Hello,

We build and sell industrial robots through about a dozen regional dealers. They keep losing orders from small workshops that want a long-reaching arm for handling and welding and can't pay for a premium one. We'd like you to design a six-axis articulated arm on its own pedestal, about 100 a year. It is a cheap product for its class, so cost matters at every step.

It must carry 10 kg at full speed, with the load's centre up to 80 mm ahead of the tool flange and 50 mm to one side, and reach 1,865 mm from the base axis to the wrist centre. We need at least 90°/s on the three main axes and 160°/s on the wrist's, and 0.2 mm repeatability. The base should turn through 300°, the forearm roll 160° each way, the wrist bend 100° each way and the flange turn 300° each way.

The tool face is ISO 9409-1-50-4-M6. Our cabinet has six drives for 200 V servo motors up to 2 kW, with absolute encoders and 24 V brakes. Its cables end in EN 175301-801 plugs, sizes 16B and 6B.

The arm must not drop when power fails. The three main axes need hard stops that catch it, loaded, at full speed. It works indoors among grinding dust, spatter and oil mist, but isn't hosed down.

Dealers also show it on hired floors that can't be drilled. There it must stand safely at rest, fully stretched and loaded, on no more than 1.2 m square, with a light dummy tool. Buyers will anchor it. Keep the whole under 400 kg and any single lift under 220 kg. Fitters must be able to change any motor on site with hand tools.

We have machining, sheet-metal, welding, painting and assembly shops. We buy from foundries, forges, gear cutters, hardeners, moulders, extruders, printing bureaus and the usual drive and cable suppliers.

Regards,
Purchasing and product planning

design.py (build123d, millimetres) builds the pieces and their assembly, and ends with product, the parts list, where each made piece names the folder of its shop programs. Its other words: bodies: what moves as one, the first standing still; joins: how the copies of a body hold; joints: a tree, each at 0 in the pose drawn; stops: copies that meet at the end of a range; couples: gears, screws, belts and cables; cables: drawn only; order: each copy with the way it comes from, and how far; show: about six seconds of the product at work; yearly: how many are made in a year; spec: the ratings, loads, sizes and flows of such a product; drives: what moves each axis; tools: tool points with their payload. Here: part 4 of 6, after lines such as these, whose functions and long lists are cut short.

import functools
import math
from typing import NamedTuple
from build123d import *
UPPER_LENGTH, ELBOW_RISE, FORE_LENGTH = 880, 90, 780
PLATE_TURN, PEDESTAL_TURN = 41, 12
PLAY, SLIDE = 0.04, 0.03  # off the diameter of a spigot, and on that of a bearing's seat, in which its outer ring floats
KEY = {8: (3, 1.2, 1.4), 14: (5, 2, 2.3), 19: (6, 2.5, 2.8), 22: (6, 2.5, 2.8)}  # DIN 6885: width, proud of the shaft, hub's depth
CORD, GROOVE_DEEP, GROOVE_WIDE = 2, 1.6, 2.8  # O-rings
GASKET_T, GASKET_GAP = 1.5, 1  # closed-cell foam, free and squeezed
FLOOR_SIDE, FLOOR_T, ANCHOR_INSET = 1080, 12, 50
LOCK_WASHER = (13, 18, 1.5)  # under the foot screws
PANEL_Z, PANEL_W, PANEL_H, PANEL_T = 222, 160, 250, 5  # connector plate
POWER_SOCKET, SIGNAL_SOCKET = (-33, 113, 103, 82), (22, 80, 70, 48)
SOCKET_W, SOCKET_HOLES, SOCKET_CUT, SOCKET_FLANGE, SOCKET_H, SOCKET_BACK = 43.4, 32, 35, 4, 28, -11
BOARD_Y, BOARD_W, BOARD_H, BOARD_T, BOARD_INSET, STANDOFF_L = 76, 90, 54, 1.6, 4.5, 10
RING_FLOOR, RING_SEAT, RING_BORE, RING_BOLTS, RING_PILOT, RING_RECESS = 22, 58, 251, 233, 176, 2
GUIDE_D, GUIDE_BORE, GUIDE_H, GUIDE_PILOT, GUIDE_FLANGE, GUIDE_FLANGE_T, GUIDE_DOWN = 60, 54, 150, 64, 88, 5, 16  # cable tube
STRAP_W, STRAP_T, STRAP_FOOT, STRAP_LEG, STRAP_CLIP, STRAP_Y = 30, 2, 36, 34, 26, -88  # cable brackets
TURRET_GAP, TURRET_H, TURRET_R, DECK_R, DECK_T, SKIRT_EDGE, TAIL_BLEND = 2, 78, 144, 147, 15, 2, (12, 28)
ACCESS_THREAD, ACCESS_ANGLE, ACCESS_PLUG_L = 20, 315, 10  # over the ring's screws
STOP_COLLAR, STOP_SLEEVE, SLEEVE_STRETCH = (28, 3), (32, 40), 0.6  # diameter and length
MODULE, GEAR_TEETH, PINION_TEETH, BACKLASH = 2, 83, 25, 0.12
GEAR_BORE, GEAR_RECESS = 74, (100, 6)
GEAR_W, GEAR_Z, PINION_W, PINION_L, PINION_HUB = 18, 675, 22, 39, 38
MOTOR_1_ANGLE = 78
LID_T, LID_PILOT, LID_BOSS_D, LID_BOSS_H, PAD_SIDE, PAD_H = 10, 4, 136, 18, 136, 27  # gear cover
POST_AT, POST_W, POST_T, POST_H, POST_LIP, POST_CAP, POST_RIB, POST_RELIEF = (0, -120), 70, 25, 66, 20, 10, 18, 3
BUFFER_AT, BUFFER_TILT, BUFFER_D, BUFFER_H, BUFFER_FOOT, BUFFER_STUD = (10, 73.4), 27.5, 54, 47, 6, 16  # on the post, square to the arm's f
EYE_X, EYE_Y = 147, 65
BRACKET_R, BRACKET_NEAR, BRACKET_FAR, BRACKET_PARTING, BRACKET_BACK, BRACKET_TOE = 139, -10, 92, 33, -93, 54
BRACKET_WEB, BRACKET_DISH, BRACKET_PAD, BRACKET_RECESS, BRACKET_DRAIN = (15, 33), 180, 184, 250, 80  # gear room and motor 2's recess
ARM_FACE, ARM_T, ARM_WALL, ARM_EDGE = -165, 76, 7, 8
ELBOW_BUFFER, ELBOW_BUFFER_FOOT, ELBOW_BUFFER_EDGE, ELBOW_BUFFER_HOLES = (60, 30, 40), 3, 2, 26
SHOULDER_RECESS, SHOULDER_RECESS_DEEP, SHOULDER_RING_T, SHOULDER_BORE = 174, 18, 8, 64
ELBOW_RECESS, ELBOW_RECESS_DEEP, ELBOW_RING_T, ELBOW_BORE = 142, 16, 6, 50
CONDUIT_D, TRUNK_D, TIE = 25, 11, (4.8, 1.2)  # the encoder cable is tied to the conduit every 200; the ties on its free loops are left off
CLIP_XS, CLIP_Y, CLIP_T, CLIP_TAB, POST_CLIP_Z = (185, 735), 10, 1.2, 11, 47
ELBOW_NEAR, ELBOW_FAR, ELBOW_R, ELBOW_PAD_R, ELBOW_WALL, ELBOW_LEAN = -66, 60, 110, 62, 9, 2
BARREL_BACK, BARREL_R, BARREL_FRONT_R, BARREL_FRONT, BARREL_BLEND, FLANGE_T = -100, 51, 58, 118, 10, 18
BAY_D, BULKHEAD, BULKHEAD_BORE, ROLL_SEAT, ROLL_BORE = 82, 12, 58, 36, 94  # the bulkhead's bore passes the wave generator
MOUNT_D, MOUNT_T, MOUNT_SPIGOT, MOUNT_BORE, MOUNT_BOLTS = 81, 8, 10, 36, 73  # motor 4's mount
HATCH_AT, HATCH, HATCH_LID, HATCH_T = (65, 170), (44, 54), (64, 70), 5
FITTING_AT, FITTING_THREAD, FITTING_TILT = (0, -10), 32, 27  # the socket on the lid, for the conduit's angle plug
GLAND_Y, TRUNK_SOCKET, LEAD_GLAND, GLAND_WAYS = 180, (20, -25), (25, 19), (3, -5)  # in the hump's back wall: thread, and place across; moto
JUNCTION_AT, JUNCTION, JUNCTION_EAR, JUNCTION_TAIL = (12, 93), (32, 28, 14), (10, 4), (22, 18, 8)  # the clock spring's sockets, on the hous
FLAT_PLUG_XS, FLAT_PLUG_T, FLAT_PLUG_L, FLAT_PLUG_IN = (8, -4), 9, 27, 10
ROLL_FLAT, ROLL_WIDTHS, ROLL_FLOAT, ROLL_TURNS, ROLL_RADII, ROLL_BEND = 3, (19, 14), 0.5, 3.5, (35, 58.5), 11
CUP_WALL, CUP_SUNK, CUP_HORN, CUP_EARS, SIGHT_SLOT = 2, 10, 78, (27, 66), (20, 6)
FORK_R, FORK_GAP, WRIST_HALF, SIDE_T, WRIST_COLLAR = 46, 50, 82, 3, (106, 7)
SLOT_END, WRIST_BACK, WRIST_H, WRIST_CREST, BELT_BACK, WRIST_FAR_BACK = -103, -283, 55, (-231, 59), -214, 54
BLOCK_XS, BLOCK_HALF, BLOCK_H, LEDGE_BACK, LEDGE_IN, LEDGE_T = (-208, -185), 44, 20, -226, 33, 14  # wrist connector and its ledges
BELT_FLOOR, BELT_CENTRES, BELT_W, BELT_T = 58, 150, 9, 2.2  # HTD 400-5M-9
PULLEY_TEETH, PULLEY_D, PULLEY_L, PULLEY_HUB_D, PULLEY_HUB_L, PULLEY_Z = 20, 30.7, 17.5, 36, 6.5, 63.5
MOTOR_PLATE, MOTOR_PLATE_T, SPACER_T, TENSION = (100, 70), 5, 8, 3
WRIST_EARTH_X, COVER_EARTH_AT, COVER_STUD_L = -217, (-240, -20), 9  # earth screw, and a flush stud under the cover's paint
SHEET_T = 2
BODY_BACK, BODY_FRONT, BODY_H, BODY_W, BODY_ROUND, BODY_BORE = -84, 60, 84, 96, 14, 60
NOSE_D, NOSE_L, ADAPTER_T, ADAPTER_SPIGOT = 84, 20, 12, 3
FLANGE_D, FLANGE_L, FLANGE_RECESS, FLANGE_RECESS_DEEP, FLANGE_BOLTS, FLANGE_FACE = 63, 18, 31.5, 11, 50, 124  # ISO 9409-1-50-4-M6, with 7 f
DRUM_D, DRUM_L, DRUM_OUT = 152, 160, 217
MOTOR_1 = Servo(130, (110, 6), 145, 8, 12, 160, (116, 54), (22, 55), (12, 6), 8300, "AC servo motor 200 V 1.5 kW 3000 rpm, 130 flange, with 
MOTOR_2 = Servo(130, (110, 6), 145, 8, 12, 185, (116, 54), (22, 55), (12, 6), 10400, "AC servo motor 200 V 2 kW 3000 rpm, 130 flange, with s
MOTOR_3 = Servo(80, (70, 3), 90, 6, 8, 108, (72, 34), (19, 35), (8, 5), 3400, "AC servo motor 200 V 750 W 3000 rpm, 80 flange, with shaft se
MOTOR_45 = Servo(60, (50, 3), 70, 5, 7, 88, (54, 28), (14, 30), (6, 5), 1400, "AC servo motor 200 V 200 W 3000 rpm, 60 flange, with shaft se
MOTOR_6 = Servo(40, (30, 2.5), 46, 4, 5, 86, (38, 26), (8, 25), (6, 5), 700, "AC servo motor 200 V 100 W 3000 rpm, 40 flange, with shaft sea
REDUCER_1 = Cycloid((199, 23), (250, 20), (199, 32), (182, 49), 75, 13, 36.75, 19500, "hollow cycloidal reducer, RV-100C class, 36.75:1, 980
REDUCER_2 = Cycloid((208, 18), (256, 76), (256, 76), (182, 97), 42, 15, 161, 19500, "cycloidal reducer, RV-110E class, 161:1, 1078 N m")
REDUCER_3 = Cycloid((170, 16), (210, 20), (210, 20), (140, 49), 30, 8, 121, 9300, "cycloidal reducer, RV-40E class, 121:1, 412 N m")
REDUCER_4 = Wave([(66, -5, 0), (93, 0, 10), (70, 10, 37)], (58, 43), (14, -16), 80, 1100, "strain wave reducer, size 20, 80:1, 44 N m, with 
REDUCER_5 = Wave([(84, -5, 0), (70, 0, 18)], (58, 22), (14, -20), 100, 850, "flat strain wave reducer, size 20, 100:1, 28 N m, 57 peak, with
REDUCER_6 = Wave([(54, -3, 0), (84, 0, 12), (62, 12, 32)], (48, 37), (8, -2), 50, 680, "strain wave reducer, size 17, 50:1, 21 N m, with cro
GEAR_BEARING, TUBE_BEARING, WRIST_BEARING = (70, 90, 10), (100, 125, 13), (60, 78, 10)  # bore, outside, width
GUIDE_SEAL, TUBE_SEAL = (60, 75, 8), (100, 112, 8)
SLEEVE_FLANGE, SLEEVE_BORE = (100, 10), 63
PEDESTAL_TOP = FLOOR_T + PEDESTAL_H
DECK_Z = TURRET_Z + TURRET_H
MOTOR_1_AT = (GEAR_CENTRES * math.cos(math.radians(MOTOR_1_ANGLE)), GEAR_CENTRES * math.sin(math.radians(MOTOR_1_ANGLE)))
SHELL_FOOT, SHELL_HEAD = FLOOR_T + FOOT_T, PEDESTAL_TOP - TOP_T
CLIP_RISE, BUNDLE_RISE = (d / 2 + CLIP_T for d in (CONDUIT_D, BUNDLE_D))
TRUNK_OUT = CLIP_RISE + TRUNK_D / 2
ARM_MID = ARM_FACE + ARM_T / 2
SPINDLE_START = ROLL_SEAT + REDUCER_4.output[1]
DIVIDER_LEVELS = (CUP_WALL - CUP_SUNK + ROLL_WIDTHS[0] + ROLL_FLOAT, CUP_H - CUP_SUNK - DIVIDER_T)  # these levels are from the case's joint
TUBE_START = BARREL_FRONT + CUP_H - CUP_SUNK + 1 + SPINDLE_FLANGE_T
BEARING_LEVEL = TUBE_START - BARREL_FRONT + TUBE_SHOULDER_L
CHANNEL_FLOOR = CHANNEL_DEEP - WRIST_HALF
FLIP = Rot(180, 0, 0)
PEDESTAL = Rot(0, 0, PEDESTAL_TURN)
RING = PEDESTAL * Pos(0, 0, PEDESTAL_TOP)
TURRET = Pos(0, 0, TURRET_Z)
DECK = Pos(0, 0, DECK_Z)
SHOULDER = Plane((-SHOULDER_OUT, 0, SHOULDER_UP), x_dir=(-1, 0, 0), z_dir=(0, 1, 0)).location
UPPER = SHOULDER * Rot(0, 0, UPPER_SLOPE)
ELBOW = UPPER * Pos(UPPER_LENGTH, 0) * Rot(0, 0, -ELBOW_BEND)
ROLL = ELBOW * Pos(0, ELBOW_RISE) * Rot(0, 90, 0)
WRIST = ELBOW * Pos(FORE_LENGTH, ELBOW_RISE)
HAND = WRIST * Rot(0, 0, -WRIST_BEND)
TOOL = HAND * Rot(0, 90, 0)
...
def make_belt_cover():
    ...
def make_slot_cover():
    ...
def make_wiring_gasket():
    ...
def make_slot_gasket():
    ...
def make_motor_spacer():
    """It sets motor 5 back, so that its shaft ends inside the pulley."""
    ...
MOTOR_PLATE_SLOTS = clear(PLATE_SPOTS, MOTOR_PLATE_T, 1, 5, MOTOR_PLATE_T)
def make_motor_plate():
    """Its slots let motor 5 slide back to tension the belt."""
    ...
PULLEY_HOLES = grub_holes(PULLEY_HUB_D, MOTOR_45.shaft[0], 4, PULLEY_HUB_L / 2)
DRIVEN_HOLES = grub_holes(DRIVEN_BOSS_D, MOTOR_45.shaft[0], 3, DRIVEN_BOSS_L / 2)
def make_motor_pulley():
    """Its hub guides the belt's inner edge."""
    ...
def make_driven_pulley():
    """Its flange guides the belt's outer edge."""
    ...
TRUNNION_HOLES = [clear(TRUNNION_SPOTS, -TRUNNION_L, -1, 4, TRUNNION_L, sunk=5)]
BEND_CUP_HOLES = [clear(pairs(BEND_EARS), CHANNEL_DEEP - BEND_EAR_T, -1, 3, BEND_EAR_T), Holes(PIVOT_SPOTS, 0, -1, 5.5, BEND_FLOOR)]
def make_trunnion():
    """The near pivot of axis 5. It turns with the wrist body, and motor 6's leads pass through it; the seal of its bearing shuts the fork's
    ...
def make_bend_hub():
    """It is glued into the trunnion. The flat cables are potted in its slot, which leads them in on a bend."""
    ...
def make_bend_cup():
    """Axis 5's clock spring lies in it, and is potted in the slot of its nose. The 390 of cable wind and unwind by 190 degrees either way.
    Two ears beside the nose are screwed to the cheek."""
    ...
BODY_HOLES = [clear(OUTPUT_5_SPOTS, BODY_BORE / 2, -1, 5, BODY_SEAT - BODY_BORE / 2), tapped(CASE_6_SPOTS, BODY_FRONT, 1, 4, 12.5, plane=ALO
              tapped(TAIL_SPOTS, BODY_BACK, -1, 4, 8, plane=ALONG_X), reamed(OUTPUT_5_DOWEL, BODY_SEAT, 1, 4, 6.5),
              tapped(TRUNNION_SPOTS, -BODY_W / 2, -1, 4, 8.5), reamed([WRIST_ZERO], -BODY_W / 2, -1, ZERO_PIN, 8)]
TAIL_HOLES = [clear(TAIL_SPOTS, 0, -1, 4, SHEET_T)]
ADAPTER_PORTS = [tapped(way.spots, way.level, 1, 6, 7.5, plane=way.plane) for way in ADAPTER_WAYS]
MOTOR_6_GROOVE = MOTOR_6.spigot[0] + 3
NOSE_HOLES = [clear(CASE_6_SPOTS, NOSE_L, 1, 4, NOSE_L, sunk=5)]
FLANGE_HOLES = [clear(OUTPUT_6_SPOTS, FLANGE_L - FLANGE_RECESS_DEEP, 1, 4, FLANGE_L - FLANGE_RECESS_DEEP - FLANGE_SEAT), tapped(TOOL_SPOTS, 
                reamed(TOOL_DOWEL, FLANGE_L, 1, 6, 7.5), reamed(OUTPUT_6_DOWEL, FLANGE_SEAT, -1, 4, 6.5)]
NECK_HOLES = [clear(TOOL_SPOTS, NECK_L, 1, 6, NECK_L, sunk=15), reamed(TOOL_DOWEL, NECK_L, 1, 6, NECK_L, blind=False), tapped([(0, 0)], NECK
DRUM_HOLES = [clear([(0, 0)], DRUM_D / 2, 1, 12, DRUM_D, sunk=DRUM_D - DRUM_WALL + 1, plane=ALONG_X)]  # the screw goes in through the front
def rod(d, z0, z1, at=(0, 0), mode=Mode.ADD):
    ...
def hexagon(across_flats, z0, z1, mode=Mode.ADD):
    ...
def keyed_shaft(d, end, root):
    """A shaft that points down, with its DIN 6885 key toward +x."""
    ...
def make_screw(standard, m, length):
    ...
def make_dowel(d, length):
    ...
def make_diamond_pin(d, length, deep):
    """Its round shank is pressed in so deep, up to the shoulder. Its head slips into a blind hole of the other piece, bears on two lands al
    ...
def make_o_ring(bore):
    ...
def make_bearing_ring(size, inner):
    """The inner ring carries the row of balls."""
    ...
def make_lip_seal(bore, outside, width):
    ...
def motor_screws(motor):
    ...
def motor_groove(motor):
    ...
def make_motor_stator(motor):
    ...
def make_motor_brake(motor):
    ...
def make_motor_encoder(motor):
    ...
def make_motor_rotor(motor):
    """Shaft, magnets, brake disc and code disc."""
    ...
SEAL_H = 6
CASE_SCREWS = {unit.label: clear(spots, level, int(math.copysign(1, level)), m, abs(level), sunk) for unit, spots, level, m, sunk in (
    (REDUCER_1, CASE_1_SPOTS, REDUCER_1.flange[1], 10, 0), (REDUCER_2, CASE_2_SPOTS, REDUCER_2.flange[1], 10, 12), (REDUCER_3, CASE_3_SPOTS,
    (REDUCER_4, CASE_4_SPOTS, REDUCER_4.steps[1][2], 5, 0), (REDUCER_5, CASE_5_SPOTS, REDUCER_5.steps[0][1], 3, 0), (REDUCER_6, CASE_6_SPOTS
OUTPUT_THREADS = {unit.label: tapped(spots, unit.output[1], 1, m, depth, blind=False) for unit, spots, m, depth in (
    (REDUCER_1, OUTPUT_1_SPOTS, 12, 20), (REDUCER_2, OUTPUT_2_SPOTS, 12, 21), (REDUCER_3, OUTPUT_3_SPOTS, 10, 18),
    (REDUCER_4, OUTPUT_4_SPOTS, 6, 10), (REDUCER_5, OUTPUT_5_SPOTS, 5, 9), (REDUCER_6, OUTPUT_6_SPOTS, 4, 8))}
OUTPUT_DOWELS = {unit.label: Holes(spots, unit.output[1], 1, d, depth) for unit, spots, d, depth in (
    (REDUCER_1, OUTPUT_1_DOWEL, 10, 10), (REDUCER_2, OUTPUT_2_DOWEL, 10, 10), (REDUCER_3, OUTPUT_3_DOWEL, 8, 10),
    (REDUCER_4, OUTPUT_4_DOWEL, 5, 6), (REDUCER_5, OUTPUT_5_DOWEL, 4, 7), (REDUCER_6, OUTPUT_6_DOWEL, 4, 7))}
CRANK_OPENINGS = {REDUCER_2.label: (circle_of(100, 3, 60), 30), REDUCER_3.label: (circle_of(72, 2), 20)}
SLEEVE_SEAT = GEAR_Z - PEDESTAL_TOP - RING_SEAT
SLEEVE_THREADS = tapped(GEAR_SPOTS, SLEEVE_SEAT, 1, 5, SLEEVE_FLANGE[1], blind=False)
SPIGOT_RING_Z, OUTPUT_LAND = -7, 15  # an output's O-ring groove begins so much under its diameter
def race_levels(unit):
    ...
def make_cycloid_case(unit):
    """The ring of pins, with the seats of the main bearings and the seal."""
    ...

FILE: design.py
def make_cycloid_output(unit):
    """The carrier with its two cycloid discs. Its face is open at the centre and over the cranks, and has an O-ring's groove."""
    (d, face), (lower, upper), w = unit.output, race_levels(unit), unit.race
    journal, middle, d0, d1 = d - 1.2 * w - 0.1, (lower + w + upper) / 2, d - OUTPUT_LAND, d - OUTPUT_LAND + 2 * GROOVE_WIDE
    discs = [(x, z) for z0, z1 in ((lower + w + 0.1, middle - 1), (middle + 1, upper - 0.1)) for x, z in ((journal, z0), (d - 0.5, z0), (d - 0.5, z1), (journal, z1))]
    with BuildPart() as output:
        turn([(unit.bore, lower), (journal, lower), *discs, (journal, upper + w + 0.1), (d - PLAY, upper + w + 0.1), (d - PLAY, face, 1),
              (d1, face), (d1, face - GROOVE_DEEP), (d0, face - GROOVE_DEEP), (d0, face), (unit.bore, face)])
        drill(OUTPUT_THREADS[unit.label], OUTPUT_DOWELS[unit.label])
        if unit.label in CRANK_OPENINGS:
            spots, size = CRANK_OPENINGS[unit.label]
            drill(Holes(spots, face, 1, size, face - upper))
    return output.part


@functools.cache
def make_cycloid_bearing(unit):
    return turned(ring_profile(unit.output[0] - 1.2 * unit.race, unit.output[0] + 0.1, unit.race))


def make_cycloid_seal(unit):
    return make_lip_seal(unit.output[0] - PLAY, unit.output[0] + 10, SEAL_H - 0.2)


def make_input_sleeve():
    """Reducer 1's hollow sun gear, with a flange for the centre gear."""
    (flange, thick), top = SLEEVE_FLANGE, DECK_Z + LID_BEARING_TOP - PEDESTAL_TOP - RING_SEAT
    d, sun, low = GEAR_BEARING[0], REDUCER_1.bore - 0.1, -REDUCER_1.spigot[1]
    return turned([(SLEEVE_BORE, low), (sun, low), (sun, SLEEVE_SEAT - thick), (flange, SLEEVE_SEAT - thick), (flange, SLEEVE_SEAT), (GEAR_BORE - PLAY, SLEEVE_SEAT),
                   (GEAR_BORE - PLAY, top - GEAR_BEARING[2], 0.5), (d, top - GEAR_BEARING[2]), (d, top, 0.5), (SLEEVE_BORE, top)], SLEEVE_THREADS)


def input_screw(unit, motor, reach):
    """The screw that draws an input gear onto the motor's shaft; reach: from the reducer's seat to the motor's flange."""
    top, shaft_end = race_levels(unit)[1], motor.shaft[1] - reach
    return clear([(0, 0)], top, 1, 6, top - shaft_end, sunk=top - shaft_end - 35)


def make_input_gear(unit, motor, reach):
    top, start, shaft_end, d = race_levels(unit)[1], motor.spigot[1] + 1 - reach, motor.shaft[1] - reach, motor.shaft[0]
    with BuildPart() as gear:
        turn([(d, start, 0.5), (1.8 * d, start, 1), (1.8 * d, shaft_end + 6, 2), (unit.bore - 4, shaft_end + 6), (unit.bore - 4, top - 20), (unit.bore - 0.1, top - 20),
              (unit.bore - 0.1, top, 0.5), (0, top), (0, shaft_end), (d, shaft_end)])
        keyway(d, start, shaft_end)
        drill(input_screw(unit, motor, reach))
    return gear.part


def wave_inside(unit):
    """The rear wall's inner face, and the underside of the output flange."""
    return unit.steps[0][1] + 2.5, unit.output[1] - OUTPUT_THREADS[unit.label].depth - 2


def wave_groove(unit):
    return unit.steps[0][0] + 2


def make_wave_case(unit):
    """The circular spline, with the crossed roller's outer ring. The units that are open at the back have an O-ring's groove in their seat."""
    (rear, under), d = wave_inside(unit), unit.output[0]
    pilot = min(unit.steps[:2])[0]
    with BuildPart() as case:
        for step, z0, z1 in unit.steps:
            rod(step - PLAY * (step == pilot), z0, z1)
        rod(d + 0.06, rear, unit.output[1], mode=Mode.SUBTRACT)
        rod(d + 6.06, under + 0.97, unit.steps[-1][2] - 0.97, mode=Mode.SUBTRACT)
        rod(unit.shaft[0] + 0.1 if unit is REDUCER_5 else d + 0.06, unit.steps[0][1], rear, mode=Mode.SUBTRACT)
        if unit is not REDUCER_5:
            face_groove(wave_groove(unit), 0, -1)
        drill(CASE_SCREWS[unit.label])
    return case.part


def make_wave_output(unit):
    """The flexspline's cup, the row of crossed rollers and the output flange."""
    (rear, under), (d, face), top = wave_inside(unit), unit.output, unit.steps[-1][2]
    d -= PLAY
    return turned([(d - 2, rear + 0.5), (d, rear + 0.5), (d, under + 1), (d + 6, under + 1), (d + 6, top - 1), (d, top - 1), (d, face, 0.5), (0, face), (0, under), (d - 2, under)],
                  OUTPUT_THREADS[unit.label], OUTPUT_DOWELS[unit.label])


# The wave generators of axes 4 and 6 sit on their motors' shafts, by an Oldham hub that takes up the seats' offset
HUB_SCREWS = {unit.label: clear([(0, 0)], shaft_end + grip, 1, m, grip) for unit, shaft_end, m, grip in (
    (REDUCER_4, BULKHEAD - MOUNT_T + MOTOR_45.shaft[1] - ROLL_SEAT, 5, 10), (REDUCER_6, MOTOR_6.shaft[1] - ADAPTER_SPIGOT - ADAPTER_T, 3, 3))}


def make_wave_generator(unit):
    (rear, under), (shaft, end) = wave_inside(unit), unit.shaft
    with BuildPart() as generator:
        rod(unit.output[0] - 2.15, rear + 1, rear + 9)
        if screw := HUB_SCREWS.get(unit.label):
            rod(2 * shaft, end, screw.level)
            bore(Bore(shaft, end, screw.level - screw.depth, lead=0.5))
            keyway(shaft, end, screw.level - screw.depth)
            drill(screw)
        else:
            keyed_shaft(shaft, end, end + 18)
            rod(shaft, end + 1, rear + 1)
            rod(shaft + 6, rear + 0.05, under - 0.05)  # the shoulders of the input shaft's two bearings
    return generator.part


def make_belt():
    # Its teeth are left off
    with BuildPart() as belt:
        with BuildSketch():
            with Locations((-BELT_CENTRES / 2, 0)):
                SlotCenterToCenter(BELT_CENTRES, PULLEY_D + 2 * BELT_T)
                SlotCenterToCenter(BELT_CENTRES, PULLEY_D, mode=Mode.SUBTRACT)
        extrude(amount=BELT_W)
    return belt.part


def make_eyebolt():
    """The eye and collar of DIN 580 M12, with a shank as long as the deck is thick."""
    with BuildPart() as eye:
        turn([(0, -DECK_T), (12, -DECK_T, 0.6), (12, 0), (30, 0), (30, 3), (18, 11), (0, 11)])
        with Locations((0, 0, 30)):
            Torus(21, 6, rotation=(90, 0, 0))
    return eye.part


def make_buffer(d, foot, high):
    """The elastic body of a stop buffer."""
    return turned([(0, foot), (d, foot), (0.92 * d, high, 0.08 * high), (0, high)])


def make_buffer_foot(d, foot, m, stud):
    return turned([(0, -stud), (m, -stud, 0.6), (m, 0), (d, 0), (d, foot), (0, foot)])


ELBOW_BUFFER_SCREWS = clear(ELBOW_BUFFER_SPOTS, ELBOW_BUFFER[2], 1, 5, ELBOW_BUFFER[2], sunk=ELBOW_BUFFER[2] - ELBOW_BUFFER_FOOT)


def make_block_buffer():
    wide, thick, high = ELBOW_BUFFER
    with BuildPart() as block:
        extrude(Pos(0, 0, ELBOW_BUFFER_FOOT) * outline(corners(wide, thick), 3), high - ELBOW_BUFFER_FOOT, dir=(0, 0, 1))
        chamfer(block.faces().sort_by(Axis.Z)[-1].edges(), ELBOW_BUFFER_EDGE)
        drill(ELBOW_BUFFER_SCREWS)
    return block.part


def make_block_buffer_foot():
    return plate(outline(corners(*ELBOW_BUFFER[:2]), 3), ELBOW_BUFFER_FOOT, ELBOW_BUFFER_SCREWS)


def make_stop_sleeve():
    """It is stretched onto its pin, down to the collar."""
    return turned(ring_profile(STOP_SHANK - SLEEVE_STRETCH, *STOP_SLEEVE, 1))


def make_access_plug():
    with BuildPart() as plug:
        turn([(0, -ACCESS_PLUG_L), (ACCESS_THREAD, -ACCESS_PLUG_L, 0.8), (ACCESS_THREAD, 0), (0, 0)])
        hexagon(ACCESS_THREAD / 2, -ACCESS_PLUG_L / 2, 0, Mode.SUBTRACT)
    return plug.part


def make_grease_nipple():
    """DIN 71412 A M6."""
    with BuildPart() as nipple:
        turn([(0, -5.5), (6, -5.5, 0.5), (6, 3), (4.5, 3), (4.5, 5.5), (6.5, 6.5), (6.5, 8), (3.5, 10), (0, 10)])
        hexagon(7, 0, 3)
    return nipple.part


GLAND_H, GLAND_REACH = 22, 6


def make_gland(thread, cables):
    with BuildPart() as gland:
        turn([(0, -GLAND_REACH), (thread, -GLAND_REACH, 0.8), (thread, 6), (thread + 4, 6), (thread + 4, 16), (thread, GLAND_H), (0, GLAND_H)])
        hexagon(thread + 3, 0, 4)
        for d, y in zip(cables, GLAND_WAYS):
            rod(d, -GLAND_REACH, GLAND_H, (0, y), Mode.SUBTRACT)
    return gland.part


def socket_screws(socket):
    return clear(corners(socket[2], SOCKET_HOLES), SOCKET_FLANGE, 1, 4, SOCKET_FLANGE)


def make_receptacle(socket):
    """A bulkhead housing with its frame of modules, and the pins for the hood's levers."""
    _, length, _, cut = socket
    with BuildPart() as housing:
        extrude(outline(corners(length, SOCKET_W), 4), SOCKET_FLANGE, dir=(0, 0, 1))
        extrude(outline(corners(length - 20, SOCKET_W), 4), SOCKET_H, dir=(0, 0, 1))
        extrude(outline(corners(cut - 2, SOCKET_CUT - 1), 2), -SOCKET_BACK, dir=(0, 0, -1))
        extrude(Pos(0, 0, SOCKET_H) * outline(corners(cut, SOCKET_CUT), 2), 8, dir=(0, 0, -1), mode=Mode.SUBTRACT)
        with Locations((0, 0, SOCKET_H / 2)):
            Cylinder(3, SOCKET_W + 8, rotation=(90, 0, 0))
        drill(socket_screws(socket))
    return housing.part


def make_standoff():
    return turned([(3, 0), (4.2, 0), (4.2, STANDOFF_L), (3, STANDOFF_L)])


def make_clinch_stud():
    """The ribs under its head bite into the sheet."""
    return turned([(0, -COVER_STUD_L), (4, -COVER_STUD_L, 0.4), (4, 0), (4.25, 0.5), (4.25, SIDE_T), (0, SIDE_T)])


def make_lock_washer():
    return turned(ring_profile(*LOCK_WASHER, 0.2))


def make_nut(m, across_flats, height):
    with BuildPart() as nut:
        hexagon(across_flats, 0, height)
        rod(m, 0, height, mode=Mode.SUBTRACT)
    return nut.part


class Fitting(NamedTuple):
    """A round socket that screws in along z, and its angle plug, whose mouth looks along x."""
    thread: int
    depth: float
    coupling: int
    hose: float
    bend: float
    reach: float


CONDUIT_FITTING, TRUNK_FITTING = Fitting(FITTING_THREAD, 11, 30, CONDUIT_D, 20, 30), Fitting(TRUNK_SOCKET[0], GLAND_REACH, 18, TRUNK_D, 12, 24)
SOCKET_HEX, COUPLING, PLUG_NUT = 4, (6, 16), 20  # levels over the wall: the hexagon's top, the coupling's thread, the nut's top


def make_round_socket(size):
    with BuildPart() as socket:
        turn([(0, -size.depth), (size.thread, -size.depth, 1), (size.thread, 1), (size.coupling, 1), (size.coupling, COUPLING[1], 0.5), (0, COUPLING[1])])
        hexagon(size.thread + 3, 0, SOCKET_HEX)
    return socket.part


def plug_thread(size):
    return Holes([(0, 0)], COUPLING[0], -1, size.coupling, COUPLING[1] - COUPLING[0], "tap", pitch=1)


def make_angle_plug(size):
    """Its coupling nut and its swivelling back shell are drawn as one"""
    _, _, d, hose, bend, reach = size
    with BuildPart() as plug:
        turn([(0, COUPLING[0]), (d + 6, COUPLING[0], 1), (d + 6, PLUG_NUT, 1), (0, PLUG_NUT)])
        with BuildSketch(Plane.XY.offset(PLUG_NUT)):
            Circle(d / 2)
        revolve(axis=Axis((bend, 0, PLUG_NUT), (0, 1, 0)), revolution_arc=90)
        turn([(0, bend), (d + 3, bend, 0.5), (d + 3, reach, 2), (hose, reach), (hose, bend + 1), (0, bend + 1)], Plane(Pos(0, 0, PLUG_NUT + bend) * Rot(0, 90, 0)))
        drill(plug_thread(size))
    return plug.part


JUNCTION_SCREWS = clear(JUNCTION_SPOTS, JUNCTION_EAR[1], 1, 4, JUNCTION_EAR[1])


def flat_plug_outline(k, play=0):
    return outline(corners(FLAT_PLUG_T + play, ROLL_WIDTHS[k] + 4 + play), 1.5)


def make_flat_plug(k):
    return plate(flat_plug_outline(k), FLAT_PLUG_L)


def make_elbow_connector():
    """Its two sockets look forward; the loom leaves its tail through the hump's window."""
    (wide, high, thick), (ear, ear_t) = JUNCTION, JUNCTION_EAR
    with BuildPart() as block:
        extrude(outline(corners(wide, high), 3), thick, dir=(0, 0, 1))
        extrude(outline(corners(wide - 4, 2 * ear, (0, high / 2)), 6), ear_t, dir=(0, 0, 1))
        extrude(outline(corners(*JUNCTION_TAIL[:2]), 5), JUNCTION_TAIL[2], dir=(0, 0, -1))
        for k, x in enumerate(FLAT_PLUG_XS):
            extrude(Pos(x, 0, thick) * flat_plug_outline(k, 0.1), FLAT_PLUG_IN, dir=(0, 0, -1), mode=Mode.SUBTRACT)
        drill(JUNCTION_SCREWS)
    return block.part


def make_cable_tie():
    """Round the conduit, about z, and the encoder cable beside it on +x."""
    (wide, thick), r, small = TIE, CONDUIT_D / 2, TRUNK_D / 2
    lean = math.degrees(math.acos((r - small) / TRUNK_OUT))
    with BuildSketch() as band:
        for grow, mode in ((thick, Mode.ADD), (0, Mode.SUBTRACT)):
            Circle(r + grow, mode=mode)
            with Locations((TRUNK_OUT, 0)):
                Circle(small + grow, mode=mode)
            Polygon(*polar(r + grow, lean, -lean), *polar(small + grow, -lean, lean, at=(TRUNK_OUT, 0)), align=None, mode=mode)
    with BuildPart() as tie:
        extrude(band.sketch, wide / 2, both=True)
    return tie.part


CLIP_SCREW = clear([(0, 0)], 2 * CLIP_T, 1, 5, 2 * CLIP_T)


def make_clip(rise):
    """A P-clip whose loop lies along x, with its middle so high over the tab's underside."""
    with BuildPart() as clip:
        with BuildSketch(Plane.YZ):
            with Locations((6, 0)):
                Rectangle(rise + CLIP_TAB + 6, 2 * CLIP_T, align=(Align.MAX, Align.MIN))
            with Locations((-rise - CLIP_TAB, rise)):
                Circle(rise)
                Circle(rise - CLIP_T, mode=Mode.SUBTRACT)
        extrude(amount=6, both=True)
        drill(CLIP_SCREW)
    return clip.part


BLOCK_SCREWS = clear(LEDGE_SPOTS, 0, -1, 4, BLOCK_H, sunk=BLOCK_H - 8)
BLOCK_THREADS = tapped(BLOCK_SPOTS, 0, -1, 4, 9, blind=False)


def make_wrist_connector():
    with BuildPart() as block:
        extrude(outline(corners(BLOCK_XS[1] - BLOCK_XS[0], 2 * BLOCK_HALF, (sum(BLOCK_XS) / 2, 0)), 2), BLOCK_H, dir=(0, 0, 1))
        drill(BLOCK_THREADS, BLOCK_SCREWS)
    return block.part


# ================================================================ where the pieces lie
OVER = Rot(0, 180, 0)
HALF_TURN = Rot(0, 0, 180)
PANEL = PEDESTAL * PANEL_FACE.location
BOARD = PANEL * Pos(0, BOARD_Y, PANEL_T - STANDOFF_L) * OVER
SOCKETS = {socket: PANEL * Pos(0, socket[0], PANEL_T) for socket in (POWER_SOCKET, SIGNAL_SOCKET)}
FOOT = PEDESTAL * Pos(0, 0, FLOOR_T)
TOP = PEDESTAL * Pos(0, 0, SHELL_HEAD)
GUIDE = RING * Pos(0, 0, RING_FLOOR)
STRAPS = [PANEL * Pos(-BUNDLE_RISE, STRAP_Y) * Rot(0, 0, 90), DECK * Plane((*STRAP_AT, LID_BOSS_H), x_dir=(0, 1, 0), z_dir=(0, 0, -1)).location]
BUNDLE_CLIPS = [strap * Plane((0, 0, -STRAP_CLIP), x_dir=way, z_dir=(0, -1, 0)).location for strap, way in zip(STRAPS, ((1, 0, 0), (0, 0, 1)))]
DOG, STOP_PIN = RING * DOG_SEAT.location, TURRET * Pos(*STOP_PIN_AT, DECK_UNDER)
CASE_1, OUTPUT_1 = RING * Pos(0, 0, RING_SEAT), Pos(0, 0, PEDESTAL_TOP + RING_SEAT)
MESH = Rot(0, 0, MOTOR_1_ANGLE + 180 / GEAR_TEETH + (MOTOR_1_ANGLE % (360 / PINION_TEETH)) * PINION_TEETH / GEAR_TEETH)
GEAR = Pos(0, 0, GEAR_Z) * MESH
DRIVE_1 = DECK * Pos(*MOTOR_1_AT, PAD_H) * HALF_TURN
PINION = Pos(*MOTOR_1_AT, GEAR_Z - 2) * HALF_TURN
POST = DECK * Pos(POST_AT[0], POST_AT[1] + POST_T / 2) * Rot(90, 0, 0)
POST_CLIP = POST * Plane(POST_HOLES[2].mouths()[0].position, x_dir=(0, 0, -1), z_dir=(1, 0, 0)).location * HALF_TURN
EYES = [DECK * Pos(EYE_X, -EYE_Y) * Rot(0, 0, 20), DECK * Pos(EYE_X, EYE_Y) * Rot(0, 0, -40), SHOULDER * BRACKET_HOLES[6].mouths()[0] * Rot(0, 0, 65)]
CASE_2, OUTPUT_2 = (link * Pos(0, 0, BRACKET_NEAR) * FLIP for link in (SHOULDER, UPPER))
REACH_2, REACH_3 = BRACKET_WEB[1] - BRACKET_NEAR, ELBOW_FAR - ELBOW_NEAR
DRIVE_2, INPUT_2 = SHOULDER * Pos(0, 0, BRACKET_WEB[1]) * Rot(0, 0, 90), CASE_2 * Rot(0, 0, -90)
ARM = UPPER * Pos(0, 0, ARM_MID)
BUFFERS, ELBOW_BUFFERS = [POST * BUFFER_SEAT.location, ARM * FRONT_BUFFER_SEAT.location], [ARM * seat.location for seat in ELBOW_BUFFER_SEATS]
COVER = UPPER * Pos(0, 0, ARM_FACE) * FLIP
SHOULDER_RING, ELBOW_RING = COVER * Pos(0, 0, -SHOULDER_RECESS_DEEP), COVER * Pos(UPPER_LENGTH, 0, -ELBOW_RECESS_DEEP)
SHOULDER_CAP, ELBOW_CAP_AT = SHOULDER_RING * Pos(0, 0, SHOULDER_RING_T), ELBOW_RING * Pos(0, 0, ELBOW_RING_T)
CLIPS = [*(COVER * Pos(x, CLIP_RISE + CLIP_TAB - CLIP_Y) for x in CLIP_XS), POST_CLIP]
CASE_3, OUTPUT_3 = (link * Pos(0, 0, ELBOW_NEAR) * FLIP for link in (ELBOW, UPPER * Pos(*ELBOW_END)))
DRIVE_3 = ELBOW * Pos(0, 0, ELBOW_FAR)
HATCH_AXIS = ELBOW * Pos(*HATCH_AT)
HATCH_LID_AT = HATCH_AXIS * Pos(0, 0, HATCH_FACE + GASKET_GAP)
FITTING = HATCH_LID_AT * Pos(*FITTING_AT, HATCH_T) * Rot(0, 0, 90 + FITTING_TILT)
TRUNK_ENTRY = ELBOW * Plane(ELBOW_HOLES["trunk socket"].mouths()[0].position, x_dir=(0, 1, 2), z_dir=(-1, 0, 0)).location
GLAND = ELBOW * Plane(ELBOW_HOLES["lead gland"].mouths()[0].position, x_dir=(0, 0, 1), z_dir=(-1, 0, 0)).location
MOUNT = ROLL * Pos(0, 0, BULKHEAD)
DRIVE_4 = MOUNT * Pos(0, 0, -MOUNT_T) * OVER
MOTOR_CAP = ROLL * Pos(0, 0, BARREL_BACK) * FLIP
CASE_4, SPINDLE = ROLL * Pos(0, 0, ROLL_SEAT), ROLL * Pos(0, 0, SPINDLE_START)
FRONT = ROLL * Pos(0, 0, BARREL_FRONT)
CUP, CONNECTOR = FRONT * Pos(0, 0, -CUP_SUNK), FRONT * Pos(*JUNCTION_AT)
FLAT_PLUGS = [CONNECTOR * Pos(x, 0, JUNCTION[2] - FLAT_PLUG_IN) for x in FLAT_PLUG_XS]

TUBE = ROLL * Pos(0, 0, TUBE_START)
MOTOR_PLATE_AT = WRIST * Pos(*MOTOR_5_AT, BELT_FLOOR)
SPACER = MOTOR_PLATE_AT * Pos(0, 0, -SPACER_T)
DRIVE_5, CASE_5 = SPACER * OVER, WRIST * Pos(0, 0, BELT_FLOOR) * OVER
OUTPUT_5 = HAND * Pos(0, 0, BELT_FLOOR) * OVER
PULLEYS = [WRIST * Pos(x, 0, PULLEY_Z) * HALF_TURN for x in (-BELT_CENTRES, 0)]
TRUNNION, BEND_HUB, BEND_CUP = HAND * Pos(0, 0, -BODY_W / 2), HAND * Pos(0, 0, CHANNEL_FLOOR), WRIST * Pos(0, 0, -WRIST_HALF)
NEAR_COVER, FAR_COVER = WRIST * Pos(0, 0, -WRIST_HALF - GASKET_GAP - SIDE_T), WRIST * Pos(0, 0, WRIST_HALF + GASKET_GAP)
PIVOT_PLATE = NEAR_COVER * Pos(0, 0, SIDE_T)
SLOT_COVER = WRIST * ALONG_X.offset(SLOT_END + GASKET_GAP).location
TAIL = TOOL * Pos(0, 0, BODY_BACK - GASKET_GAP - SHEET_T)
ADAPTER = TOOL * Pos(0, 0, BODY_FRONT)
DRIVE_6 = ADAPTER * Pos(0, 0, -ADAPTER_SPIGOT) * Rot(0, 0, -90) * OVER
CASE_6 = ADAPTER * Pos(0, 0, ADAPTER_T)
NOSE = CASE_6 * Pos(0, 0, REDUCER_6.steps[1][2])
FLANGE, NECK = TOOL * Pos(0, 0, FLANGE_FACE - FLANGE_L), TOOL * Pos(0, 0, FLANGE_FACE)
DRUM = HAND * Pos(DRUM_OUT, 0)


def on_conduit(place, spot, way, side):
    """A frame on the conduit: z runs along it, and x looks to the encoder cable."""
    way, side = Vector(way).normalized(), Vector(side)
    return place * Plane(spot, x_dir=side - way * side.dot(way), z_dir=way).location


TIES = [on_conduit(UPPER, (90, 40, -200), (0.65, -0.65, 0.3), (0.5, 1, 1)), on_conduit(UPPER, (772, 13, -186), (0.87, 0.15, -0.47), (0, 1, 0.3)),
        on_conduit(ELBOW, (63, 260, 11), (-0.06, 0.4, 0.9), (-1, 0.8, 0))]
OVER_HUB = on_conduit(UPPER, (810, 28, -230), (0.45, 0.5, -0.7), (-0.6, 1, 0.3))


def seats(place, holes):
    """Where the heads of screws bear."""
    return [place * mouth for mouth in holes.mouths(holes.sink[1])]


def on_key(place, holes, shaft, length):
    """A set screw with its tip on the key."""
    return [place * mouth for mouth in holes[0].mouths(holes[0].level - shaft / 2 - KEY[shaft][1] - length)]


CAP, BUTTON, GRUB = "ISO4762", "ISO7380", "ISO4026"
# Class 12.9, all with medium thread locker; the drain plugs and grease nipples with thread sealant.
# name: standard, thread, length, seats
SCREWS = {
    "Foot screw": (CAP, 12, 25, seats(FOOT * Pos(0, 0, LOCK_WASHER[2]), FOOT_HOLES[0])),
    "Panel screw": (CAP, 5, 12, seats(PANEL, PANEL_HOLES[0])),
    "Receptacle screw": (CAP, 4, 10, [seat for socket, place in SOCKETS.items() for seat in seats(place, socket_screws(socket))]),
    "Board screw": (BUTTON, 3, 8, seats(BOARD, BOARD_HOLES[0])),
    "Earth screw": (CAP, 6, 16, seats(PANEL, PANEL_HOLES[3].turned_over())),
    "Waist ring screw": (CAP, 10, 100, seats(CASE_1, CASE_SCREWS[REDUCER_1.label]._replace(spots=RING_SPOTS))),
    "Cable bracket screw": (CAP, 5, 8, [seat for strap in STRAPS for seat in seats(strap, STRAP_HOLES[0])]),
    "Harness clamp screw": (CAP, 5, 12, [seats(clip, CLIP_SCREW)[0] for clip in BUNDLE_CLIPS]),
    "Cable tube screw": (CAP, 5, 12, seats(GUIDE, GUIDE_HOLES[0])),
    "Reducer 1 screw": (CAP, 10, 35, seats(CASE_1, CASE_SCREWS[REDUCER_1.label]._replace(spots=SHORT_SPOTS))),
    "Waist stop screw": (CAP, 10, 25, seats(DOG, DOG_HOLES[0])),
    "Stop pin screw": (CAP, 8, 30, seats(TURRET, TURRET_HOLES[7])),
    "Turret screw": (CAP, 12, 30, seats(TURRET, TURRET_HOLES[0])),
    "Centre gear screw": (CAP, 5, 20, seats(GEAR, GEAR_HOLES[0])),
    "Gear cover screw": (CAP, 6, 20, seats(DECK, LID_HOLES[0]) + seats(DECK, LID_HOLES[1])),
    "Pinion set screw": (GRUB, 5, 5, on_key(PINION, PINION_HOLES, MOTOR_1.shaft[0], 5)),
    "Motor 1 screw": (CAP, 8, 25, seats(DRIVE_1, motor_screws(MOTOR_1))),
    "Stop post screw": (CAP, 10, 30, seats(TURRET, TURRET_HOLES[2])),
    "Bracket screw": (CAP, 12, 35, seats(TURRET, TURRET_HOLES[1])),
    "Reducer 2 screw": (CAP, 10, 80, seats(CASE_2, CASE_SCREWS[REDUCER_2.label])),
    "Input gear screw": (CAP, 6, 50, seats(INPUT_2, input_screw(REDUCER_2, MOTOR_2, REACH_2)) + seats(CASE_3, input_screw(REDUCER_3, MOTOR_3, REACH_3))),
    "Motor 2 screw": (CAP, 8, 20, seats(DRIVE_2, motor_screws(MOTOR_2))),
    "Shoulder bolt": (CAP, 12, 65, seats(SHOULDER_RING, SHOULDER_RING_HOLES[0])),
    "Shoulder cap screw": (BUTTON, 6, 12, seats(SHOULDER_CAP, SHOULDER_CAP_HOLES[0])),
    "Clip screw": (BUTTON, 5, 10, [seats(clip, CLIP_SCREW)[0] for clip in CLIPS]),
    "Arm cover screw": (CAP, 6, 20, seats(COVER, COVER_HOLES[0])),
    "Elbow buffer screw": (CAP, 5, 12, [seat for place in ELBOW_BUFFERS for seat in seats(place, ELBOW_BUFFER_SCREWS)]),
    "Elbow bolt": (CAP, 10, 55, seats(ELBOW_RING, ELBOW_RING_HOLES[0])),
    "Elbow cap screw": (BUTTON, 5, 10, seats(ELBOW_CAP_AT, ELBOW_CAP_HOLES[0])),
    "Reducer 3 screw": (CAP, 8, 25, seats(CASE_3, CASE_SCREWS[REDUCER_3.label])),
    "Motor 3 screw": (CAP, 6, 16, seats(DRIVE_3, motor_screws(MOTOR_3))),
    "Drain plug": (GRUB, 8, 10, [RING * RING_HOLES[5].mouths()[0], SHOULDER * BRACKET_HOLES[2].mouths()[0], ELBOW * ELBOW_HOLES["drain"].mouths(2)[0]]),
    "Small drain plug": (GRUB, 6, 6, [ELBOW * ELBOW_HOLES["roll drain"].mouths(0.5)[0], ADAPTER * ADAPTER_PORTS[1].mouths(0.5)[0]]),
    "Elbow earth screw": (CAP, 5, 8, seats(ELBOW, ELBOW_HOLES["earth"])),
    "Elbow connector screw": (CAP, 4, 12, seats(CONNECTOR, JUNCTION_SCREWS)),
    "Junction lid screw": (BUTTON, 4, 12, seats(HATCH_LID_AT, HATCH_HOLES[0])),
    "Roll hub screw": (CAP, 5, 20, seats(CASE_4, HUB_SCREWS[REDUCER_4.label])),
    "Motor 4 screw": (CAP, 5, 14, seats(DRIVE_4, motor_screws(MOTOR_45))),
    "Motor mount screw": (CAP, 4, 16, seats(MOUNT, MOUNT_HOLES[0])),
    "Motor cap screw": (CAP, 3, 10, seats(MOTOR_CAP, MOTOR_CAP_HOLES[0])),
    "Reducer 4 screw": (CAP, 5, 20, seats(CASE_4, CASE_SCREWS[REDUCER_4.label])),
    "Roll cup screw": (CAP, 3, 10, seats(CUP, CUP_HOLES[0])),
    "Spindle screw": (CAP, 6, 16, seats(SPINDLE, SPINDLE_HOLES[0])),
    "Tube screw": (CAP, 5, 14, seats(TUBE, TUBE_HOLES[0])),
    "Cable case screw": (CAP, 6, 80, seats(FRONT, CASE_HOLES[0])),
    "Wrist housing screw": (CAP, 6, 20, seats(WRIST, WRIST_END_HOLES[0])),
    "Slot cover screw": (BUTTON, 3, 8, seats(SLOT_COVER, SLOT_COVER_HOLES[0])),
    "Motor 5 screw": (CAP, 5, 20, seats(DRIVE_5, motor_screws(MOTOR_45))),
    "Motor plate screw": (CAP, 5, 12, seats(MOTOR_PLATE_AT, MOTOR_PLATE_SLOTS)),
    "Motor pulley set screw": (GRUB, 4, 8, on_key(PULLEYS[0], PULLEY_HOLES, MOTOR_45.shaft[0], 8)),
    "Driven pulley set screw": (GRUB, 3, 3, on_key(PULLEYS[1], DRIVEN_HOLES, MOTOR_45.shaft[0], 3)),
    "Reducer 5 screw": (CAP, 3, 12, seats(CASE_5, CASE_SCREWS[REDUCER_5.label])),
    "Wrist body screw": (CAP, 5, 14, seats(HAND, BODY_HOLES[0])),
    "Trunnion screw": (CAP, 4, 16, seats(TRUNNION, TRUNNION_HOLES[0])),
    "Wrist earth screw": (CAP, 4, 8, seats(WRIST, WRIST_HOLES[5])),
    "Connector screw": (CAP, 4, 16, seats(BEND_CUP, BLOCK_SCREWS)),
    "Wiring cover screw": (BUTTON, 4, 12, seats(NEAR_COVER, NEAR_COVER_HOLES[0])),
    "Bend cup screw": (CAP, 3, 10, seats(BEND_CUP, BEND_CUP_HOLES[0])),
    "Pivot plate screw": (BUTTON, 4, 10, seats(PIVOT_PLATE, PIVOT_PLATE_HOLES[0])),
    "Cover nose screw": (BUTTON, 4, 8, seats(NEAR_COVER, NEAR_COVER_HOLES[1])),
    "Belt cover screw": (BUTTON, 4, 12, seats(FAR_COVER, FAR_COVER_HOLES[0])),
    "Motor 6 screw": (CAP, 4, 12, seats(DRIVE_6, motor_screws(MOTOR_6))),
    "Wave generator screw": (CAP, 3, 10, seats(CASE_6, HUB_SCREWS[REDUCER_6.label])),
    "Wrist nose screw": (CAP, 4, 50, seats(NOSE, NOSE_HOLES[0])),
    "Tail cover screw": (BUTTON, 4, 10, seats(TAIL, TAIL_HOLES[0])),
    "Tool flange screw": (CAP, 4, 10, seats(FLANGE, FLANGE_HOLES[0])),
    "Drum adapter screw": (CAP, 6, 20, seats(NECK, NECK_HOLES[0])),
    "Drum screw": (CAP, 12, 25, seats(DRUM, DRUM_HOLES[0])),
}
# name: diameter, length, the piece that it is pressed into, that piece's place, its holes, how deep
DOWELS = {
    "Waist dowel": (10, 20, "Pedestal top-1", TOP, TOP_HOLES[1], 10),
    "Bracket dowel": (10, 20, "Shoulder bracket-1", SHOULDER, BRACKET_HOLES[5], 11),
    "Bracket diamond pin": (10, 20, "Shoulder bracket-1", SHOULDER, BRACKET_HOLES[7], 10),
    "Cable case dowel": (6, 16, "Elbow housing-1", ELBOW, ELBOW_HOLES["dowel"], 8),
    "Cable case diamond pin": (6, 16, "Elbow housing-1", ELBOW, ELBOW_HOLES["diamond pin"], 7),
    "Spindle dowel": (5, 8, "Roll spindle-1", SPINDLE, SPINDLE_HOLES[2], 4.5),
    "Wrist dowel": (5, 12, "Forearm tube-1", TUBE, TUBE_HOLES[3], 7),
    "Tool dowel": (6, 16, "Tool flange-1", FLANGE, FLANGE_HOLES[2], 7),
    "Turret dowel": (10, 20, "Turret-1", TURRET, TURRET_HOLES[3], 11),
    "Shoulder dowel": (10, 20, "Upper arm-1", ARM, ARM_PINS[0], 11),
    "Elbow dowel": (8, 20, "Upper arm-1", ARM, ARM_PINS[1], 11),
    "Roll dowel": (5, 12, "Roll spindle-1", SPINDLE, SPINDLE_HOLES[3], 7),
    "Bend dowel": (4, 12, "Wrist body-1", HAND, BODY_HOLES[3], 6),
    "Twist dowel": (4, 12, "Tool flange-1", FLANGE, FLANGE_HOLES[3], 6),
}
# These are diamond pins: each clocks its joint, and leaves the centring to a spigot or a round dowel. name
DIAMONDS = {"Waist dowel": (0, 0), "Turret dowel": (0, 0), "Shoulder dowel": (0, 0), "Elbow dowel": ELBOW_END, "Spindle dowel": (0, 0),
            "Bracket diamond pin": BRACKET_HOLES[5].spots[0], "Cable case diamond pin": CASE_DOWELS[0]}
NIPPLES = [DECK * LID_HOLES[3].mouths()[0], *(ARM * thread.mouths()[0] for thread in GREASE_THREADS), ELBOW * ELBOW_HOLES["roll nipple"].mouths()[0], ADAPTER * ADAPTER_PORTS[0].mouths()[0]]
RING_ON_FACE = CORD / 2 - 0.4  # an O-ring's middle, from the face that squeezes it
# name: bore, places
O_RINGS = {
    "Cable tube O-ring": (60.5, [GUIDE * Pos(0, 0, GUIDE_GROOVE[1] + GROOVE_WIDE / 2)]),
    "Reducer 1 O-ring": (195.5, [CASE_1 * Pos(0, 0, SPIGOT_RING_Z)]),
    **{f"{name} O-ring": (unit.output[0] - OUTPUT_LAND + 1, [place * Pos(0, 0, unit.output[1] - RING_ON_FACE)])
       for name, unit, place in (("Turret", REDUCER_1, OUTPUT_1), ("Shoulder", REDUCER_2, OUTPUT_2), ("Elbow", REDUCER_3, OUTPUT_3))},
    "Reducer 2 O-ring": (204.5, [CASE_2 * Pos(0, 0, SPIGOT_RING_Z)]),
    "Reducer 3 O-ring": (166.5, [CASE_3 * Pos(0, 0, SPIGOT_RING_Z)]),
    "Large motor O-ring": (motor_groove(MOTOR_1) + 1, [drive * Pos(0, 0, RING_ON_FACE) for drive in (DRIVE_1, DRIVE_2)]),
    "Motor 3 O-ring": (motor_groove(MOTOR_3) + 1, [DRIVE_3 * Pos(0, 0, RING_ON_FACE)]),
    "Motor 4 O-ring": (MOTOR_4_GROOVE + 1, [DRIVE_4 * Pos(0, 0, -RING_ON_FACE)]),
    "Motor mount O-ring": (54.5, [MOUNT * Pos(0, 0, MOUNT_GROOVE[1] + GROOVE_WIDE / 2)]),
    "Reducer 4 O-ring": (wave_groove(REDUCER_4) + 1, [CASE_4 * Pos(0, 0, RING_ON_FACE)]),
    "Motor 6 O-ring": (MOTOR_6_GROOVE + 1, [DRIVE_6 * Pos(0, 0, -RING_ON_FACE)]),
    "Reducer 6 O-ring": (wave_groove(REDUCER_6) + 1, [CASE_6 * Pos(0, 0, RING_ON_FACE)]),
}


def screws(name):
    standard, m, length, places = SCREWS[name]
    return [place * make_screw(standard, m, length) for place in places]


def dowels(name):
    d, length, _, place, holes, deep = DOWELS[name]
    if name in DIAMONDS:
        x, y, _ = Vector(holes.spots[0]) - Vector(DIAMONDS[name])
        return [place * holes.mouths(deep)[0] * Rot(0, 0, holes.way * math.degrees(math.atan2(y, x))) * make_diamond_pin(d, length, deep)]
    return [place * seat * make_dowel(d, length) for seat in holes.mouths(deep)]


def o_rings(name):
    return [place * make_o_ring(O_RINGS[name][0]) for place in O_RINGS[name][1]]


def bearings(place, unit):
    return [place * Pos(0, 0, z) * make_cycloid_bearing(unit) for z in race_levels(unit)]


def seal_at(unit):
    return Pos(0, 0, unit.neck[1] - SEAL_H + 0.2)


if __name__ == "__main__":
    eyebolt, nipple, standoff, divider = make_eyebolt(), make_grease_nipple(), make_standoff(), make_roll_divider()
    clip, clamp, clamp_nut, strap = make_clip(CLIP_RISE), make_clip(BUNDLE_RISE), make_nut(5, 8, 4.7), make_cable_bracket()
    buffer, buffer_foot = make_buffer(BUFFER_D, BUFFER_FOOT, BUFFER_H), make_buffer_foot(BUFFER_D, BUFFER_FOOT, 12, BUFFER_STUD)
    block_buffer, block_foot = make_block_buffer(), make_block_buffer_foot()
    assembly = Compound(children=[
        Rot(0, 0, PLATE_TURN) * make_floor_plate(),  # Floor plate-1
        FOOT * make_pedestal_foot(),  # Pedestal foot-1
        PEDESTAL * make_pedestal_front(),  # Pedestal front-1
        PEDESTAL * make_pedestal_back(),  # Pedestal back-1
        TOP * make_pedestal_top(),  # Pedestal top-1
        PANEL * make_connector_plate(),  # Connector plate-1
        SOCKETS[POWER_SOCKET] * make_receptacle(POWER_SOCKET),  # Power receptacle-1
        SOCKETS[SIGNAL_SOCKET] * make_receptacle(SIGNAL_SOCKET),  # Encoder receptacle-1
        *[PANEL * mouth * FLIP * standoff for mouth in PANEL_HOLES[2].mouths()],  # Standoff
        BOARD * make_battery_board(),  # Battery board-1
        PANEL * Pos(*EARTH_AT, PANEL_T) * make_nut(6, 10, 5.2),  # Earth nut-1
        RING * make_waist_ring(),  # Waist ring-1
        *[place * strap for place in STRAPS],  # Cable bracket
        *[place * clamp for place in BUNDLE_CLIPS],  # Harness clamp
        *[place * FLIP * Pos(0, 0, STRAP_T) * clamp_nut for place in BUNDLE_CLIPS],  # Harness clamp nut
        GUIDE * make_cable_tube(),  # Cable tube-1
        GUIDE * Pos(0, 0, GUIDE_H) * make_tube_liner(),  # Tube liner-1
        DOG * make_waist_stop(),  # Waist stop-1
        CASE_1 * make_cycloid_case(REDUCER_1),  # Reducer 1 case-1

        OUTPUT_1 * make_cycloid_output(REDUCER_1),  # Reducer 1 output-1
        *bearings(CASE_1, REDUCER_1),  # Reducer 1 bearing
        CASE_1 * seal_at(REDUCER_1) * make_cycloid_seal(REDUCER_1),  # Reducer 1 seal-1
        OUTPUT_1 * MESH * make_input_sleeve(),  # Reducer 1 input-1
        TURRET * make_turret(),  # Turret-1
        STOP_PIN * make_waist_stop_pin(),  # Waist stop pin-1
        STOP_PIN * Pos(0, 0, SLEEVE_Z) * make_stop_sleeve(),  # Waist stop sleeve-1
        TURRET * TURRET_HOLES[-1].mouths()[0] * make_access_plug(),  # Access plug-1
        GEAR * make_centre_gear(),  # Centre gear-1
        PINION * make_pinion(),  # Pinion-1
        DECK * make_gear_cover(),  # Gear cover-1
        DECK * Pos(0, 0, -LID_PILOT) * make_bearing_ring(GEAR_BEARING, True),  # Gear bearing inner-1
        DECK * Pos(0, 0, -LID_PILOT) * make_bearing_ring(GEAR_BEARING, False),  # Gear bearing outer-1
        DECK * Pos(0, 0, LID_SEAL_TOP - GUIDE_SEAL[2]) * make_lip_seal(*GUIDE_SEAL),  # Cable tube seal-1
        DRIVE_1 * make_motor_stator(MOTOR_1),  # Motor 1 stator-1
        DRIVE_1 * make_motor_rotor(MOTOR_1),  # Motor 1 rotor-1
        DRIVE_1 * make_motor_brake(MOTOR_1),  # Motor 1 brake-1
        DRIVE_1 * make_motor_encoder(MOTOR_1),  # Motor 1 encoder-1
        POST * make_stop_post(),  # Stop post-1
        *[place * buffer for place in BUFFERS],  # Buffer
        *[place * buffer_foot for place in BUFFERS],  # Buffer foot
        *[place * eyebolt for place in EYES[:2]],  # Eyebolt
        EYES[2] * eyebolt,  # Shoulder eyebolt-1
        *[place * nipple for place in NIPPLES],  # Grease nipple
        SHOULDER * make_shoulder_bracket(),  # Shoulder bracket-1
        CASE_2 * make_cycloid_case(REDUCER_2),  # Reducer 2 case-1
        OUTPUT_2 * make_cycloid_output(REDUCER_2),  # Reducer 2 output-1
        *bearings(CASE_2, REDUCER_2),  # Reducer 2 bearing
        CASE_2 * seal_at(REDUCER_2) * make_cycloid_seal(REDUCER_2),  # Reducer 2 seal-1
        INPUT_2 * make_input_gear(REDUCER_2, MOTOR_2, REACH_2),  # Reducer 2 input-1
        DRIVE_2 * make_motor_stator(MOTOR_2),  # Motor 2 stator-1
        DRIVE_2 * make_motor_rotor(MOTOR_2),  # Motor 2 rotor-1
        DRIVE_2 * make_motor_brake(MOTOR_2),  # Motor 2 brake-1
        DRIVE_2 * make_motor_encoder(MOTOR_2),  # Motor 2 encoder-1
        ARM * make_upper_arm(),  # Upper arm-1
        *[place * block_buffer for place in ELBOW_BUFFERS],  # Elbow buffer
        *[place * block_foot for place in ELBOW_BUFFERS],  # Elbow buffer foot
        COVER * make_arm_cover(),  # Arm cover-1
        SHOULDER_RING * make_shoulder_ring(),  # Shoulder ring-1
        SHOULDER_CAP * make_shoulder_cap(),  # Shoulder cap-1
        ELBOW_RING * make_elbow_ring(),  # Elbow ring-1
        ELBOW_CAP_AT * make_elbow_cap(),  # Elbow cap-1
        *[place * clip for place in CLIPS],  # Conduit clip
        *[place * make_cable_tie() for place in TIES],  # Cable tie
        CASE_3 * make_cycloid_case(REDUCER_3),  # Reducer 3 case-1
        OUTPUT_3 * make_cycloid_output(REDUCER_3),  # Reducer 3 output-1
        *bearings(CASE_3, REDUCER_3),  # Reducer 3 bearing
        CASE_3 * seal_at(REDUCER_3) * make_cycloid_seal(REDUCER_3),  # Reducer 3 seal-1
        CASE_3 * make_input_gear(REDUCER_3, MOTOR_3, REACH_3),  # Reducer 3 input-1
        DRIVE_3 * make_motor_stator(MOTOR_3),  # Motor 3 stator-1
        DRIVE_3 * make_motor_rotor(MOTOR_3),  # Motor 3 rotor-1
        DRIVE_3 * make_motor_brake(MOTOR_3),  # Motor 3 brake-1
        DRIVE_3 * make_motor_encoder(MOTOR_3),  # Motor 3 encoder-1
        ELBOW * make_elbow_housing(),  # Elbow housing-1
        CONNECTOR * make_elbow_connector(),  # Elbow connector-1
        FLAT_PLUGS[0] * make_flat_plug(0),  # Wrist power plug-1
        FLAT_PLUGS[1] * make_flat_plug(1),  # Wrist encoder plug-1
        HATCH_AXIS * Pos(0, 0, HATCH_FACE) * make_junction_gasket(),  # Junction gasket-1
        FITTING * make_round_socket(CONDUIT_FITTING),  # Arm power socket-1
        FITTING * make_angle_plug(CONDUIT_FITTING),  # Arm power plug-1
        HATCH_LID_AT * make_junction_lid(),  # Junction lid-1
        GLAND * make_gland(LEAD_GLAND[0], MOTOR_3.leads),  # Cable gland-1
        TRUNK_ENTRY * make_round_socket(TRUNK_FITTING),  # Arm encoder socket-1
        TRUNK_ENTRY * make_angle_plug(TRUNK_FITTING),  # Arm encoder plug-1
        *[drive * make_motor_stator(MOTOR_45) for drive in (DRIVE_4, DRIVE_5)],  # Wrist motor stator
        *[drive * make_motor_rotor(MOTOR_45) for drive in (DRIVE_4, DRIVE_5)],  # Wrist motor rotor
        *[drive * make_motor_brake(MOTOR_45) for drive in (DRIVE_4, DRIVE_5)],  # Wrist motor brake
        *[drive * make_motor_encoder(MOTOR_45) for drive in (DRIVE_4, DRIVE_5)],  # Wrist motor encoder
        MOUNT * make_motor_mount(),  # Motor mount-1
        MOTOR_CAP * make_motor_cap(),  # Motor cap-1
        CASE_4 * make_wave_case(REDUCER_4),  # Reducer 4 case-1
        CASE_4 * make_wave_output(REDUCER_4),  # Reducer 4 flexspline-1
        CASE_4 * HALF_TURN * make_wave_generator(REDUCER_4),  # Reducer 4 wave generator-1
        SPINDLE * make_roll_spindle(),  # Roll spindle-1
        SPINDLE * make_roll_anchor(),  # Roll anchor-1
        CUP * make_roll_cup(),  # Roll cup-1
        *[FRONT * Pos(0, 0, z) * divider for z in DIVIDER_LEVELS],  # Roll divider
        FRONT * make_cable_case(),  # Cable case-1
        FRONT * Pos(0, 0, BEARING_LEVEL) * make_bearing_ring(TUBE_BEARING, True),  # Tube bearing inner-1
        FRONT * Pos(0, 0, BEARING_LEVEL) * make_bearing_ring(TUBE_BEARING, False),  # Tube bearing outer-1
        FRONT * Pos(0, 0, CASE_SEAL_TOP - TUBE_SEAL[2]) * make_lip_seal(*TUBE_SEAL),  # Forearm seal-1
        TUBE * make_forearm_tube(),  # Forearm tube-1
        WRIST * make_wrist_housing(),  # Wrist housing-1
        SLOT_COVER * make_slot_cover(),  # Slot cover-1
        SLOT_COVER * Pos(0, 0, -GASKET_GAP) * make_slot_gasket(),  # Slot gasket-1
        SPACER * make_motor_spacer(),  # Motor spacer-1
        MOTOR_PLATE_AT * make_motor_plate(),  # Motor plate-1
        PULLEYS[0] * make_motor_pulley(),  # Motor pulley-1
        PULLEYS[1] * make_driven_pulley(),  # Driven pulley-1
        WRIST * Pos(0, 0, PULLEY_Z + PULLEY_HUB_L + 0.5) * make_belt(),  # Belt-1
        CASE_5 * make_wave_case(REDUCER_5),  # Reducer 5 case-1
        OUTPUT_5 * make_wave_output(REDUCER_5),  # Reducer 5 flexspline-1
        CASE_5 * make_wave_generator(REDUCER_5),  # Reducer 5 wave generator-1
        TRUNNION * make_trunnion(),  # Trunnion-1
        BEND_HUB * make_bend_hub(),  # Bend hub-1
        BEND_CUP * make_bend_cup(),  # Bend cup-1
        PIVOT_PLATE * make_pivot_plate(),  # Pivot plate-1
        BEND_HUB * make_bearing_ring(WRIST_BEARING, True),  # Wrist bearing inner-1
        BEND_HUB * make_bearing_ring(WRIST_BEARING, False),  # Wrist bearing outer-1
        WRIST * Pos(0, 0, -WRIST_HALF) * make_wrist_connector(),  # Wrist connector-1
        NEAR_COVER * make_wiring_cover(),  # Wiring cover-1
        WRIST * Pos(0, 0, -WRIST_HALF - GASKET_T) * make_wiring_gasket(),  # Wiring gasket-1
        NEAR_COVER * Pos(*COVER_EARTH_AT, SIDE_T) * FLIP * make_clinch_stud(),  # Cover earth stud-1
        NEAR_COVER * Pos(*COVER_EARTH_AT, SIDE_T) * make_nut(4, 7, 3.2),  # Cover earth nut-1
        FAR_COVER * make_belt_cover(),  # Belt cover-1
